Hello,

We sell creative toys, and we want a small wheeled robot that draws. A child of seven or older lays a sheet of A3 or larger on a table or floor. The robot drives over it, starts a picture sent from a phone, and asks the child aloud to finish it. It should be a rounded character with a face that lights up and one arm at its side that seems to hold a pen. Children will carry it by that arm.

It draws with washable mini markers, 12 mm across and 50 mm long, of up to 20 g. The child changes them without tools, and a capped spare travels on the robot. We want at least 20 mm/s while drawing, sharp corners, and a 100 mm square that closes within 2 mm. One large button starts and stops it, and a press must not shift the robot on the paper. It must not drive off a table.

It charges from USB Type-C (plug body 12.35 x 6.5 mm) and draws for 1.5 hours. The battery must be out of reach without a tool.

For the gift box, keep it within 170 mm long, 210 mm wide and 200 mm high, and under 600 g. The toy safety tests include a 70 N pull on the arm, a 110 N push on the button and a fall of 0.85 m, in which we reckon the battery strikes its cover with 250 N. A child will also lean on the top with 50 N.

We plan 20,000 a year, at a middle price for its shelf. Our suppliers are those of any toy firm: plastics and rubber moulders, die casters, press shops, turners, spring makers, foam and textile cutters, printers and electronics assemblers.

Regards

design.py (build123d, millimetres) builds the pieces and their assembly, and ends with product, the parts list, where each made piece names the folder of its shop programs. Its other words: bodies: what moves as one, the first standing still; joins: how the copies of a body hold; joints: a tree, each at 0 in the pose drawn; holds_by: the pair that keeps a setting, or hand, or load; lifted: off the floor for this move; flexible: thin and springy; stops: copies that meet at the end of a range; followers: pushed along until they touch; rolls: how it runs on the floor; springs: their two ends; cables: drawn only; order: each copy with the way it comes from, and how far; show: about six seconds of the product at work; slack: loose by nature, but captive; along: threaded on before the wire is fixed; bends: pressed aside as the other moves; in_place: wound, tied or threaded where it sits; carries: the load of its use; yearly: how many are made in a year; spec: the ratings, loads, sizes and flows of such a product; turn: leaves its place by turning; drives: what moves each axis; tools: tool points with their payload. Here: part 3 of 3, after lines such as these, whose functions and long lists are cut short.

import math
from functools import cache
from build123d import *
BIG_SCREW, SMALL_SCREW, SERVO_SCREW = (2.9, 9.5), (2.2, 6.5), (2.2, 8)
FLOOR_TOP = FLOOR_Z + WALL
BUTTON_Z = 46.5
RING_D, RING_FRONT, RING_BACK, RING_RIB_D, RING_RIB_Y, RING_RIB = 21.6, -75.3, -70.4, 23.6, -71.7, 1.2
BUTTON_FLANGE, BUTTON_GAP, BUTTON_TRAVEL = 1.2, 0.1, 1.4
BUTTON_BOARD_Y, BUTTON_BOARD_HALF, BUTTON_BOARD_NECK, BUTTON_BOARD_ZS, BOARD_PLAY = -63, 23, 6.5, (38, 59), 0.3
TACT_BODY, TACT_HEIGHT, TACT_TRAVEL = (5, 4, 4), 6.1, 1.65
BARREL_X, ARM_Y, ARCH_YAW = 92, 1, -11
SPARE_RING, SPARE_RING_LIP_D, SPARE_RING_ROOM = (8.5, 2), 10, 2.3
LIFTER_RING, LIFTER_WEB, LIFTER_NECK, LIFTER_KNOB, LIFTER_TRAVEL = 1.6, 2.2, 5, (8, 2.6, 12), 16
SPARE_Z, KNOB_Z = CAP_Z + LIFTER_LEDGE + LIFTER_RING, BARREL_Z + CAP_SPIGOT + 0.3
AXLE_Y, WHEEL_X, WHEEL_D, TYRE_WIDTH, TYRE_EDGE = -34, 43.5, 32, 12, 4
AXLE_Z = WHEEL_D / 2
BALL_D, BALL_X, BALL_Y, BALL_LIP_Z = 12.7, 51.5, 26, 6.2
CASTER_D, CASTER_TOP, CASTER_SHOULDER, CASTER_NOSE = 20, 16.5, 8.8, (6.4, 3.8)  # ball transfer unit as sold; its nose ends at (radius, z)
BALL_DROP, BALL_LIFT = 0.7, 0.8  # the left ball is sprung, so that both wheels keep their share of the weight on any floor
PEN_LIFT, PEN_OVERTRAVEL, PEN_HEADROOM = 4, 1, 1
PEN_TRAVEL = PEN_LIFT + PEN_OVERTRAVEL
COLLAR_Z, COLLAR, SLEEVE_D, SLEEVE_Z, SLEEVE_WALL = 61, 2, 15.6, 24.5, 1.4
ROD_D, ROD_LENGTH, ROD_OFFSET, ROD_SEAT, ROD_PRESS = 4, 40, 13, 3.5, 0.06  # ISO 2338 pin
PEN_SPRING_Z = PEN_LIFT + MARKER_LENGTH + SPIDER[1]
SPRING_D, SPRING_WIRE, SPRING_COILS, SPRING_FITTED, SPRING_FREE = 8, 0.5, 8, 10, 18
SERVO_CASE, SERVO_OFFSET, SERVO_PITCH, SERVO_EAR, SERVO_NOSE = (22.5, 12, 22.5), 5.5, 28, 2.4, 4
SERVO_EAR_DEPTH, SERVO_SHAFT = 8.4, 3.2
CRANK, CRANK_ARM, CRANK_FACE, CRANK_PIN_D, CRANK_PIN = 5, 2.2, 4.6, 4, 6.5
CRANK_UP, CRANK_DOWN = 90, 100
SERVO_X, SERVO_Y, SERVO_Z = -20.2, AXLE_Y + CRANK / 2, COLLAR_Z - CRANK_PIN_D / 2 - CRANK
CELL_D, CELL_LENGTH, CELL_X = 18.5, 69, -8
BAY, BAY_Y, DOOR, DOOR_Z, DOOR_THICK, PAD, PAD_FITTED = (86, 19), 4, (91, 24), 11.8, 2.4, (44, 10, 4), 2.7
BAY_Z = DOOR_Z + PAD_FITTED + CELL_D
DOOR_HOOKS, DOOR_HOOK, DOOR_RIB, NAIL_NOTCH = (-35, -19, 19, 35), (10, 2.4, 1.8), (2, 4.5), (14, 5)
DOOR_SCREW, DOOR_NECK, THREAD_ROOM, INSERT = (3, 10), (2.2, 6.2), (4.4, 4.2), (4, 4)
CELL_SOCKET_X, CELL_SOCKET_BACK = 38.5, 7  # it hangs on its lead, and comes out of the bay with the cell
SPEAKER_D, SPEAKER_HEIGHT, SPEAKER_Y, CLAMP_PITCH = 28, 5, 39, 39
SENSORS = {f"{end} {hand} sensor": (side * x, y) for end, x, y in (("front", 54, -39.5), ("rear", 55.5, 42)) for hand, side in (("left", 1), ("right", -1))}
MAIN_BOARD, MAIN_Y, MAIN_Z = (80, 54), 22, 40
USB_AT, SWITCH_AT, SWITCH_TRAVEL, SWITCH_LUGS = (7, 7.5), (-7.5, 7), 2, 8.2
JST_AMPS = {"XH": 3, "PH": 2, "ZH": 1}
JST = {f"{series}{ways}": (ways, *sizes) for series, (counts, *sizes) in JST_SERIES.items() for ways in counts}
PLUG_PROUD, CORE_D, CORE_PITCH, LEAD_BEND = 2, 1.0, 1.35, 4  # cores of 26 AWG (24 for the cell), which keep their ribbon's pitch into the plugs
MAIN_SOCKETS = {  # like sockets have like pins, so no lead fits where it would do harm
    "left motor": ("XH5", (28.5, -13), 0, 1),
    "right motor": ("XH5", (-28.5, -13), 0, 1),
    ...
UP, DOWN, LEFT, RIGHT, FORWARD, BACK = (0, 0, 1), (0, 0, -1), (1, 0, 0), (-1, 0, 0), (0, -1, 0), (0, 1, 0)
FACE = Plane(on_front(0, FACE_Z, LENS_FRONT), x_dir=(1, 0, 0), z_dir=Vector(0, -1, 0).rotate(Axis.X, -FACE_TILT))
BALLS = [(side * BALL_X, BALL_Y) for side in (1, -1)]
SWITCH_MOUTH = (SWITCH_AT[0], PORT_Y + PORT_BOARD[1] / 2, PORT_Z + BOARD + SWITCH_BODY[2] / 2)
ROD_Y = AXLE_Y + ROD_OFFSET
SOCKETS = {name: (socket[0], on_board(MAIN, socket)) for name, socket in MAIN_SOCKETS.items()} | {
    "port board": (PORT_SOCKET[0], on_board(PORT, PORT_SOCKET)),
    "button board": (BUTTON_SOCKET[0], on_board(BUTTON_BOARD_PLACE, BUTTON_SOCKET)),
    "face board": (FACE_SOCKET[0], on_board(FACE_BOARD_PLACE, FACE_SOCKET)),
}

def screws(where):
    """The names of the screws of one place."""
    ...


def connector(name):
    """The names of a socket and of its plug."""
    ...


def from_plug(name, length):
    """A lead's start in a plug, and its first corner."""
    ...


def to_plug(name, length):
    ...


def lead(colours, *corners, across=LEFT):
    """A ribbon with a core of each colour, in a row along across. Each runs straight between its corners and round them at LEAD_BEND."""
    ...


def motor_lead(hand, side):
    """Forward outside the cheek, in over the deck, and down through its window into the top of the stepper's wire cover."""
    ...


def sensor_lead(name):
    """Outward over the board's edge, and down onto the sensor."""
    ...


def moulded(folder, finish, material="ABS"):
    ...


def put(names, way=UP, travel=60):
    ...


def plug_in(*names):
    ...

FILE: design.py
def board_group(name, board_name, parts, connectors):
    """A board with its sockets and other parts, built aside."""
    steps = [{"put": [board_name]}, *(put(part, way, 15) for part, way in parts)]
    return {"group": name, "steps": steps + [put(connector(each)[0], SOCKETS[each][1].z_axis.direction, 15) for each in connectors]}


WHITE, BLUE, LILAC, NAVY, DARK = "#ede8e3", "#2459b3", "#c3abde", "#1d1f3d", "#27272a"
STEPPER = "28BYJ-48 geared stepper motor 5 V 0.2 A, 64:1"
SERVO = "micro servo 9 g 5 V 0.16 N m"
TACT = "Alps SPPW8 push switch 5 x 4 x 6.1, travel 1.65, 0.3 N, 30 V 0.1 A"
SLIDE_SWITCH = "slide switch SPDT right-angle, 12 V 0.1 A"
CASTER = "ball transfer unit, steel ball 12.7 on bearing balls, housing 20, 60 N"
CELL_CONNECTOR = "JST XH wire-to-wire connector, 3 ways, 3 A"
CRANK_ON_PAPER = math.degrees(math.acos(1 - PEN_LIFT / CRANK))
INWARD = -FACE.z_dir
SERVO_LEAD = (SERVO_X - SERVO_NOSE - SERVO_CASE[2] + 3, SERVO_Y - SERVO_OFFSET + SERVO_CASE[0] / 2, SERVO_Z)
SPEAKER_LEAD = (-9.5, SPEAKER_Y + 7, FLOOR_TOP + 2.6)
CELL_PLUG_Z, CELL_LEAD_Z = BAY_Z - CELL_SOCKET_BACK - JST["XH3"][4] - PLUG_PROUD, DOOR_Z + 1.1
EDGE_SENSORS = [f"Edge sensor-{k + 1}" for k in range(len(SENSORS))]

product = {
    "name": "Artivo sketch robot",
    "yearly": 20000,
    "pieces": {
        "Base": moulded("base", BLUE),
        "Belt": moulded("belt", WHITE),
        "Dome": moulded("dome", WHITE),
        "Flank plate": moulded("flank_plate", "#e6e1e3"),
        "Face lens": moulded("face_lens", NAVY, "PC"),
        "Face diffuser": moulded("face_diffuser", "#ffffff", "PC"),
        "Button ring": moulded("button_ring", "#54462f", "PC"),
        "Button cap": moulded("button_cap", "#ffc83c", "PC"),
        "Arch": moulded("arch", LILAC),
        "Arch liner": moulded("arch_liner", LILAC),
        "Barrel": moulded("barrel", LILAC),
        "Barrel cap": moulded("barrel_cap", LILAC),
        "Spare lifter": moulded("spare_lifter", LILAC),
        "Front link": moulded("front_link", LILAC),
        "Rear link": moulded("rear_link", LILAC),
        "Chassis": moulded("chassis", DARK),
        "Wheel": moulded("wheel", "#333336", "acetal (POM)"),
        "Tyre": {"folder": "tyre", "material": "rubber NR", "finish": "black rubber"},
        "Ball cap": moulded("ball_cap", DARK),
        "Spring cap": moulded("spring_cap", DARK),
        "Pen crank": moulded("pen_crank", "white", "PA6"),
        "Pen sleeve": moulded("pen_sleeve", "white", "acetal (POM)") | {"flexible": True},
        "Pen retainer": moulded("pen_retainer", DARK),
        "Cell door": moulded("cell_door", BLUE),
        "Speaker clamp": moulded("speaker_clamp", DARK),
        "Slider": moulded("slider", WHITE),
        "Spring": {"folder": "spring", "material": "stainless steel 304", "finish": "stainless steel"},
        "Cell pad": {"folder": "cell_pad", "material": "foam", "finish": "black rubber"},
        "Speaker pad": {"folder": "speaker_pad", "material": "foam", "finish": "black rubber"},
        "Backing plate": {"folder": "backing_plate", "material": "galvanised steel DX51D", "finish": "zinc steel"},
        **{f"{name} board": {"folder": f"{name.lower()}_board", "material": "FR4", "finish": "green plastic"} for name in ("Main", "Port", "Face", "Button")},
        "Stepper": {"bought": STEPPER, "material": "steel", "finish": "zinc steel", "grams": 34},
        "Stepper shaft": {"bought": STEPPER, "material": "brass", "finish": "brass", "grams": 2},
        "Servo": {"bought": SERVO, "material": "ABS", "finish": "#2b55d0 plastic", "grams": 8.6},
        "Servo output": {"bought": SERVO, "material": "acetal (POM)", "finish": "white plastic", "grams": 0.4,
                         "threads": [{"male": False, "d": 2, "pitch": 0.4, "from": [0, 0, SERVO_SHAFT], "to": [0, 0, SERVO_SHAFT - 6]}]},
        "Ball": {"bought": CASTER, "material": "steel", "finish": "stainless steel", "grams": 8.4},
        "Ball housing": {"bought": CASTER, "material": "acetal (POM)", "finish": f"{DARK} plastic", "grams": 4},
        "Guide rod": {"bought": f"ISO2338 {ROD_D}x{ROD_LENGTH}"},
        "Marker": {"bought": "washable mini marker 12 x 50", "material": "PP", "finish": f"{LILAC} plastic", "grams": 5},
        "Spare marker": {"bought": "washable mini marker 12 x 50, capped", "material": "PP", "finish": "#b3a4d6 plastic", "grams": 5.5},
        "Spare ring": {"bought": "ORING {}x{}".format(*SPARE_RING)},
        "Cell": {"bought": "lithium-ion 18650 pack 3.7 V 2200 mAh with protection circuit, thermistor and lead", "material": "steel", "finish": "#3f8fd8 plastic", "grams": 47},
        "Cell ribbon": {"bought": "polyester ribbon 10 wide, 57 long, self-adhesive at one end", "material": "fabric", "finish": "red fabric", "grams": 0.1},
        "Cell socket": {"bought": CELL_CONNECTOR, "material": "PA6", "finish": "#f1ead8 plastic", "grams": 0.6},
        "Cell plug": {"bought": CELL_CONNECTOR, "material": "PA6", "finish": "#f1ead8 plastic", "grams": 0.3},
        "Speaker": {"bought": "speaker 28 mm 8 ohm 1 W with lead", "material": "steel", "finish": "blackened steel", "grams": 6},
        "Edge sensor": {"bought": "infrared reflex sensor module 3.3 V 20 mA with lead", "material": "FR4", "finish": "black plastic", "grams": 0.4},
        "USB socket": {"bought": "USB Type-C receptacle, 6 pins, 5 V 3 A", "material": "stainless steel 304", "finish": "stainless steel", "grams": 0.7},
        "Power switch": {"bought": SLIDE_SWITCH, "material": "steel", "finish": "zinc steel", "grams": 0.5},
        "Switch lever": {"bought": SLIDE_SWITCH, "material": "PA6", "finish": "black plastic", "grams": 0.1},
        "Tact switch": {"bought": TACT, "material": "PA6", "finish": "black plastic", "grams": 0.2},

        "Tact plunger": {"bought": TACT, "material": "PA6", "finish": "black plastic", "grams": 0.05},
        **{f"{kind} {half}": {"bought": f"JST {kind[:2]} connector, {kind[2]} ways, {JST_AMPS[kind[:2]]} A", "material": "PA6", "finish": "#f1ead8 plastic", "grams": 0.1 * JST[kind][0]}
           for kind in JST for half in ("socket", "plug")},
        "Door screw": {"bought": "captive pan head screw M3 x 10, necked", "material": "steel", "finish": "zinc steel", "grams": 0.7,
                       "threads": [{"male": True, "d": DOOR_SCREW[0], "pitch": 0.5, "from": [0, 0, -DOOR_NECK[1]], "to": [0, 0, -DOOR_SCREW[1]]}]},
        "Door insert": {"bought": "INSERT M3x4"},
        "Crank screw": {"bought": "ISO7045 M2x6"},
        "Servo screw": {"bought": "TAPPING {}x{}".format(*SERVO_SCREW)},
        "Big screw": {"bought": "TAPPING {}x{}".format(*BIG_SCREW)},
        "Small screw": {"bought": "TAPPING {}x{}".format(*SMALL_SCREW)},
    },
    "bodies": {
        "body": ["Base-1"],
        "left wheel": ["Stepper shaft-1", "Wheel-1", "Tyre-1"],
        "right wheel": ["Stepper shaft-2", "Wheel-2", "Tyre-2"],
        "ball seat": ["Ball housing-1"],
        "left ball": ["Ball-1"],
        "right ball": ["Ball-2"],
        "crank": ["Servo output-1", "Pen crank-1", "Crank screw-1"],
        "pen": ["Pen sleeve-1", "Marker-1"],
        "button": ["Button cap-1"],
        "key": ["Tact plunger-1"],
        "slider": ["Switch lever-1", "Slider-1"],
        "spare": ["Spare lifter-1", "Spare marker-1"],
    },
    "joins": [
        ["Face lens-1", "Face diffuser-1", "overmould"],
        ["Face lens-1", "Dome-1", "glue"],
        ["Arch liner-1", "Arch-1", "glue"],
        ["Front link-1", "Rear link-1", "weld"],
        ["Barrel cap-1", "Front link-1", "glue"],
        ["Barrel cap-1", "Rear link-1", "glue"],
        ["Barrel-1", "Barrel cap-1", "glue"],
        ["Spare marker-1", "Spare lifter-1", "rests"],
        ["Wheel-1", "Stepper shaft-1", "press"],
        ["Wheel-2", "Stepper shaft-2", "press"],
        ["Tyre-1", "Wheel-1", "press"],
        ["Tyre-2", "Wheel-2", "press"],
        ["Marker-1", "Pen sleeve-1", "clamp"],
        ["Guide rod-1", "Chassis-1", "press"],
        ["Guide rod-1", "Pen retainer-1", "press"],
        *([each, "Base-1", "press"] for each in (*EDGE_SENSORS, "Door insert-1", "Door insert-2", "Cell socket-1")),
        ["Cell ribbon-1", "Base-1", "glue"],
        ["Slider-1", "Switch lever-1", "press"],
        ["Cell pad-1", "Cell door-1", "glue"],
        ["Speaker pad-1", "Speaker clamp-1", "glue"],
        ["Tact switch-1", "Button board-1", "solder"],
        ["USB socket-1", "Port board-1", "solder"],
        ["Power switch-1", "Port board-1", "solder"],
        *([connector(name)[0], "Main board-1" if name in MAIN_SOCKETS else f"{name.capitalize()}-1", "solder"] for name in SOCKETS),
    ],
    "joints": [
        *({"name": f"{hand} wheel", "type": "hinge", "on": "body", "moves": f"{hand} wheel", "at": [side * WHEEL_X, AXLE_Y, AXLE_Z], "axis": LEFT}
          for hand, side in (("left", 1), ("right", -1))),
        {"name": "ball seat", "type": "slide", "on": "body", "moves": "ball seat", "at": [*BALLS[0], BALL_D], "axis": UP, "range": [-BALL_DROP, BALL_LIFT], "lifted": True},
        *({"name": f"{hand} ball", "type": "ball", "on": on, "moves": f"{hand} ball", "at": [*at, BALL_D / 2], "axis": UP, "slack": True}
          for hand, on, at in zip(("left", "right"), ("ball seat", "body"), BALLS)),
        {"name": "pen crank", "type": "hinge", "on": "body", "moves": "crank", "at": [SERVO_X, SERVO_Y, SERVO_Z], "axis": LEFT, "range": [0, CRANK_DOWN]},
        {"name": "pen", "type": "slide", "on": "body", "moves": "pen", "at": [0, ROD_Y, COLLAR_Z], "axis": UP, "range": [-PEN_TRAVEL, PEN_HEADROOM]},
        {"name": "button", "type": "slide", "on": "body", "moves": "button", "at": [0, RING_BACK, BUTTON_Z], "axis": BACK, "range": [0, BUTTON_TRAVEL]},
        {"name": "key", "type": "slide", "on": "body", "moves": "key", "at": [0, BUTTON_BOARD_Y - TACT_HEIGHT, BUTTON_Z], "axis": BACK, "range": [0, TACT_TRAVEL]},
        {"name": "power", "type": "slide", "on": "body", "moves": "slider", "at": SWITCH_MOUTH, "axis": LEFT, "range": [-SWITCH_TRAVEL, 0]},
        {"name": "spare", "type": "slide", "on": "body", "moves": "spare", "at": [BARREL_X, ARM_Y, SPARE_Z], "axis": UP, "range": [0, LIFTER_TRAVEL], "holds_by": "hand"},
    ],
    "stops": [
        {"joint": "pen", "at": -PEN_TRAVEL, "between": ["Pen sleeve-1", "Chassis-1"]},
        {"joint": "pen", "at": PEN_HEADROOM, "between": ["Pen sleeve-1", "Pen retainer-1"]},
        {"joint": "button", "at": 0, "between": ["Button cap-1", "Button ring-1"]},
        {"joint": "button", "at": BUTTON_TRAVEL, "between": ["Button cap-1", "Chassis-1"]},
        *({"joint": "key", "at": at, "between": ["Tact plunger-1", "Tact switch-1"]} for at in (0, TACT_TRAVEL)),
        {"joint": "ball seat", "at": -BALL_DROP, "between": ["Ball housing-1", "Base-1"]},
        {"joint": "ball seat", "at": BALL_LIFT, "between": ["Ball housing-1", "Spring cap-1"]},
        {"joint": "spare", "at": 0, "between": ["Spare lifter-1", "Barrel cap-1"]},
        {"joint": "spare", "at": LIFTER_TRAVEL, "between": ["Spare lifter-1", "Barrel-1"]},
        *({"joint": "power", "at": at, "between": ["Switch lever-1", "Power switch-1"]} for at in (-SWITCH_TRAVEL, 0)),
    ],
    "followers": [
        {"joint": "pen", "between": ["Pen sleeve-1", "Pen crank-1"], "toward": -1},
        {"joint": "key", "between": ["Tact plunger-1", "Button cap-1"], "toward": -1},
    ],
    "bends": [["Spare ring-1", "Spare marker-1"]],
    "springs": [
        {"copy": "Spring-1", "from": ["ball seat", [*BALLS[0], CASTER_TOP]], "to": ["body", [*BALLS[0], CASTER_TOP + SPRING_FITTED]]},
        {"copy": "Spring-2", "from": ["pen", [0, AXLE_Y, PEN_SPRING_Z]], "to": ["body", [0, AXLE_Y, PEN_SPRING_Z + SPRING_FITTED]]},
    ],
    # A wheel that is pushed round slips the friction clutch in the 28BYJ-48's gear train at 0.06 to 0.12 N m.
    "drives": [
        {"joint": "left wheel", "by": ["Stepper-1", "Stepper shaft-1"], "rated": 0.03, "peak": 0.034, "speed": 90},
        {"joint": "right wheel", "by": ["Stepper-2", "Stepper shaft-2"], "rated": 0.03, "peak": 0.034, "speed": 90},
        {"joint": "pen crank", "by": ["Servo-1", "Servo output-1"], "rated": 0.05, "peak": 0.16, "speed": 500},
    ],
    "tools": [{"on": "Marker-1", "at": [0, AXLE_Y, PEN_LIFT], "payload_kg": 0.02}],
    "rolls": {"along": FORWARD, "wheels": [["left wheel", "Tyre-1"], ["right wheel", "Tyre-2"]]},
    # Rails: VBUS, 5 V 0.6 A from the USB socket, feeds the charger and its two lamps on the port board. BAT, 3.7 V 3 A, comes from the cell through
    # the main board's fuse. The power switch works an AO3401A that passes BAT on as VSW; VBUS holds it off, so the charger sees the cell alone.
    # +3V3, 0.1 A, is regulated from VSW for controller, memory and Bluetooth module, through which drawings come in. While the robot works, the
    # controller switches on SENSE (3.3 V 0.1 A) and a SiS415DNT, which passes BAT on as DRIVE (3 A) to the MIC2253 that makes +5V (1.5 A).
    # Without VSW that transistor is off: the power switch cuts every drive.
    # +5V carries 1.33 A at most, which is 2.3 A from a cell at 3.4 V. Steppers: four ULN2803A channels each on +5V, 0.2 A, motor leads.
    # Servo: +5V, 0.7 A stalled, and a timer output, servo lead. Edge sensors: SENSE and an analogue input each, sensor leads.
    # Button: an input that wakes it, or stops the wheels and lifts the pen, button lead. Face and button lamps: +5V, 0.09 A, and an AO3400A each,
    # face and button leads. Speaker: PAM8302A, 0.14 A, speaker lead. No brakes, encoders or fan.
    "cables": [
        *motor_lead("left", 1),
        *motor_lead("right", -1),
        *(core for name in SENSORS for core in sensor_lead(name)),
        *lead(["brown", "red", "orange"], SERVO_LEAD, (SERVO_LEAD[0], -20, SERVO_Z), (SERVO_LEAD[0], -20, 64), (-23, -8, 64), *to_plug("servo", 15.9)),
        *lead(["black", "white", "yellow", "red"], *from_plug("button board", 30), *to_plug("button", 4.9)),
        *lead(["black", "red"], *from_plug("face board", 12), (0, 20, 88), (-2, 40, 76), (-4, 32, 60), *to_plug("face", 10)),  # its loop lets the dome be laid aside
        *lead(["black", "red"], SPEAKER_LEAD, (*SPEAKER_LEAD[:2], 31), (-20, 54, 35), (-20, 54, 54), *to_plug("speaker", 5.9)),
        *lead(["red", "orange", "white", "black", "black"], *from_plug("port board", 22), *to_plug("port", 5.4)),
        *lead(["black", "white", "red"], (CELL_SOCKET_X, BAY_Y, BAY_Z), (CELL_SOCKET_X, BAY_Y, MAIN_Z - 2.5), (49, BAY_Y, MAIN_Z - 2.5), (49, BAY_Y, 62),
              *to_plug("cell", 11.4), across=BACK),  # 40 of slack let the socket come out of the bay, where two hands unplug it
        *lead(["black", "white", "red"], (CELL_SOCKET_X, BAY_Y, CELL_PLUG_Z), (CELL_SOCKET_X, BAY_Y, CELL_LEAD_Z), (CELL_SOCKET_X - 7, BAY_Y, CELL_LEAD_Z),
              (CELL_X + CELL_LENGTH / 2, BAY_Y, CELL_PLUG_Z), across=BACK),
    ],
    "order": [
        {"group": "left wheel", "steps": [{"put": ["Wheel-1"]}, put("Tyre-1", LEFT, 20)]},
        {"group": "right wheel", "steps": [{"put": ["Wheel-2"]}, put("Tyre-2", RIGHT, 20)]},
        {"group": "servo", "steps": [{"put": ["Servo-1", "Servo output-1"]}, put("Pen crank-1", LEFT, 15), put("Crank screw-1", LEFT, 15)]},
        {"group": "drive", "steps": [
            {"put": ["Chassis-1"]},
            put(["Stepper-1", "Stepper shaft-1"], DOWN, 40),
            put(["Stepper-2", "Stepper shaft-2"], DOWN, 40),
            put(screws("left stepper"), LEFT, 20),
            put(screws("right stepper"), RIGHT, 20),
            put("@left wheel", LEFT, 25),
            put("@right wheel", RIGHT, 25),
            put("@servo", UP, 30),
            put(["Servo screw-1", "Servo screw-2"], RIGHT, 30),
            put("Guide rod-1", UP, 45),
            put("Pen sleeve-1", UP, 45),
            put("Spring-2", UP, 20),
            put("Pen retainer-1", UP, 20),
            put(screws("retainer"), UP, 20),
        ]},
        board_group("main board", "Main board-1", [], MAIN_SOCKETS),
        board_group("port board", "Port board-1", [("USB socket-1", UP), (["Power switch-1", "Switch lever-1"], UP), ("Slider-1", BACK)], ["port board"]),
        board_group("button board", "Button board-1", [(["Tact switch-1", "Tact plunger-1"], FORWARD)], ["button board"]),
        board_group("face board", "Face board-1", [], ["face board"]),
        {"group": "button", "steps": [{"put": ["Button ring-1"]}, put("Button cap-1", BACK, 20)]},
        {"group": "face", "steps": [{"put": ["Face diffuser-1"]}, put("Face lens-1", FACE.z_dir, 30), put("@face board", INWARD, 30), put(screws("face"), INWARD, 20), plug_in("face board")]},
        {"group": "link", "steps": [{"put": ["Rear link-1"]}, put("Front link-1", FORWARD, 20), put("Spare ring-1", UP, 20), put("Barrel cap-1", UP, 20)]},
        {"group": "arch", "steps": [{"put": ["Arch-1"]}, put("Arch liner-1", DOWN), put("Barrel-1", DOWN), put(screws("barrel"), DOWN, 45), put("Spare lifter-1", DOWN, 30)]},
        {"group": "dome", "steps": [
            {"put": ["Dome-1"]},
            {"put": ["@face"], "path": [tuple(INWARD * 12), (0, 0, -90)]},
            put("Flank plate-1", LEFT, 30),
            put("@link", LEFT, 40),
            put(screws("link"), DOWN, 45),
            put("@arch", UP, 40),
            put("Backing plate-1", DOWN, 80),
            put(screws("root"), DOWN, 80),
        ]},
        {"group": "door", "steps": [{"put": ["Cell door-1"]}, put("Cell pad-1", UP, 10)]},
        {"group": "cell", "steps": [{"put": ["Cell socket-1"]}, put("Cell plug-1", DOWN, 12)]},
        {"group": "clamp", "steps": [{"put": ["Speaker clamp-1"]}, put("Speaker pad-1", DOWN, 10)]},
        {"put": ["Base-1"]},
        put(["Door insert-1", "Door insert-2"], DOWN, 20),
        put(["Ball housing-1", "Ball-1"]),
        put(["Ball housing-2", "Ball-2"]),
        put("Spring-1"),
        put(["Spring cap-1", "Ball cap-1"]),
        put("Speaker-1"),
        put("@clamp"),
        put(EDGE_SENSORS),
        put(screws("ball cap") + screws("clamp")),
        {"put": ["@port board"], "path": [(0, -9, 0), (0, 0, 50)]},
        put(screws("port")),
        put("@main board"),
        put(screws("main")),
        put("@drive", UP, 70),
        put(screws("leg")),
        put("Belt-1"),
        put("@button board"),
        plug_in("button board"),
        plug_in("port board"),
        plug_in("left motor", "right motor", "servo", *SENSORS, "button", "port", "speaker", "cell"),
        put("@button"),
        plug_in("face"),
        put("@dome", UP, 80),
        put(screws("tower"), DOWN),
        put("@cell", DOWN, 40),
        put("Cell-1", DOWN, 40),
        {"put": ["Cell ribbon-1"], "in_place": "wound"},
        {"put": ["@door"], "turn": {"at": [0, BAY_Y - DOOR[1] / 2, DOOR_Z - DOOR_HOOK[2]], "axis": LEFT, "angle": -30}, "path": [(0, 3.5, -2), (0, 0, -20)]},
        put(["Door screw-1", "Door screw-2"], DOWN, 20),
        put("Marker-1", DOWN),
        put("Spare marker-1", UP, 90),
    ],
    "show": [
        {"move": {"button": BUTTON_TRAVEL}, "seconds": 0.2},
        {"move": {"button": 0}, "light": True, "seconds": 0.2},
        {"move": {"pen crank": CRANK_ON_PAPER}, "seconds": 0.4},
        {"move": {"roll": 50}, "seconds": 2, "steady": True},
        {"move": {"pen crank": 0}, "seconds": 0.4},
        {"move": {"roll": 70}, "seconds": 0.8, "steady": True},
        {"move": {"pen crank": CRANK_ON_PAPER}, "seconds": 0.4},
        {"move": {"roll": 110}, "seconds": 1.6, "steady": True},
        {"move": {"pen crank": 0}, "seconds": 0.4},
    ],
    "carries": [{"on": ["Dome-1"], "newtons": 50}],  # a child's hand leaning on it
    "spec": {"grams": 530, "volts": 3.7, "watts": 4, "run_hours": 1.5, "loads": [
        {"on": "Arch-1", "newtons": 70, "way": UP},
        {"on": "Button cap-1", "newtons": 110, "way": BACK},  # the toy standard's compression test
        {"on": "Cell door-1", "newtons": 250, "way": DOWN, "at": [CELL_X, BAY_Y, DOOR_Z]},  # the cell, in a fall of 0.85 m
    ]},
}
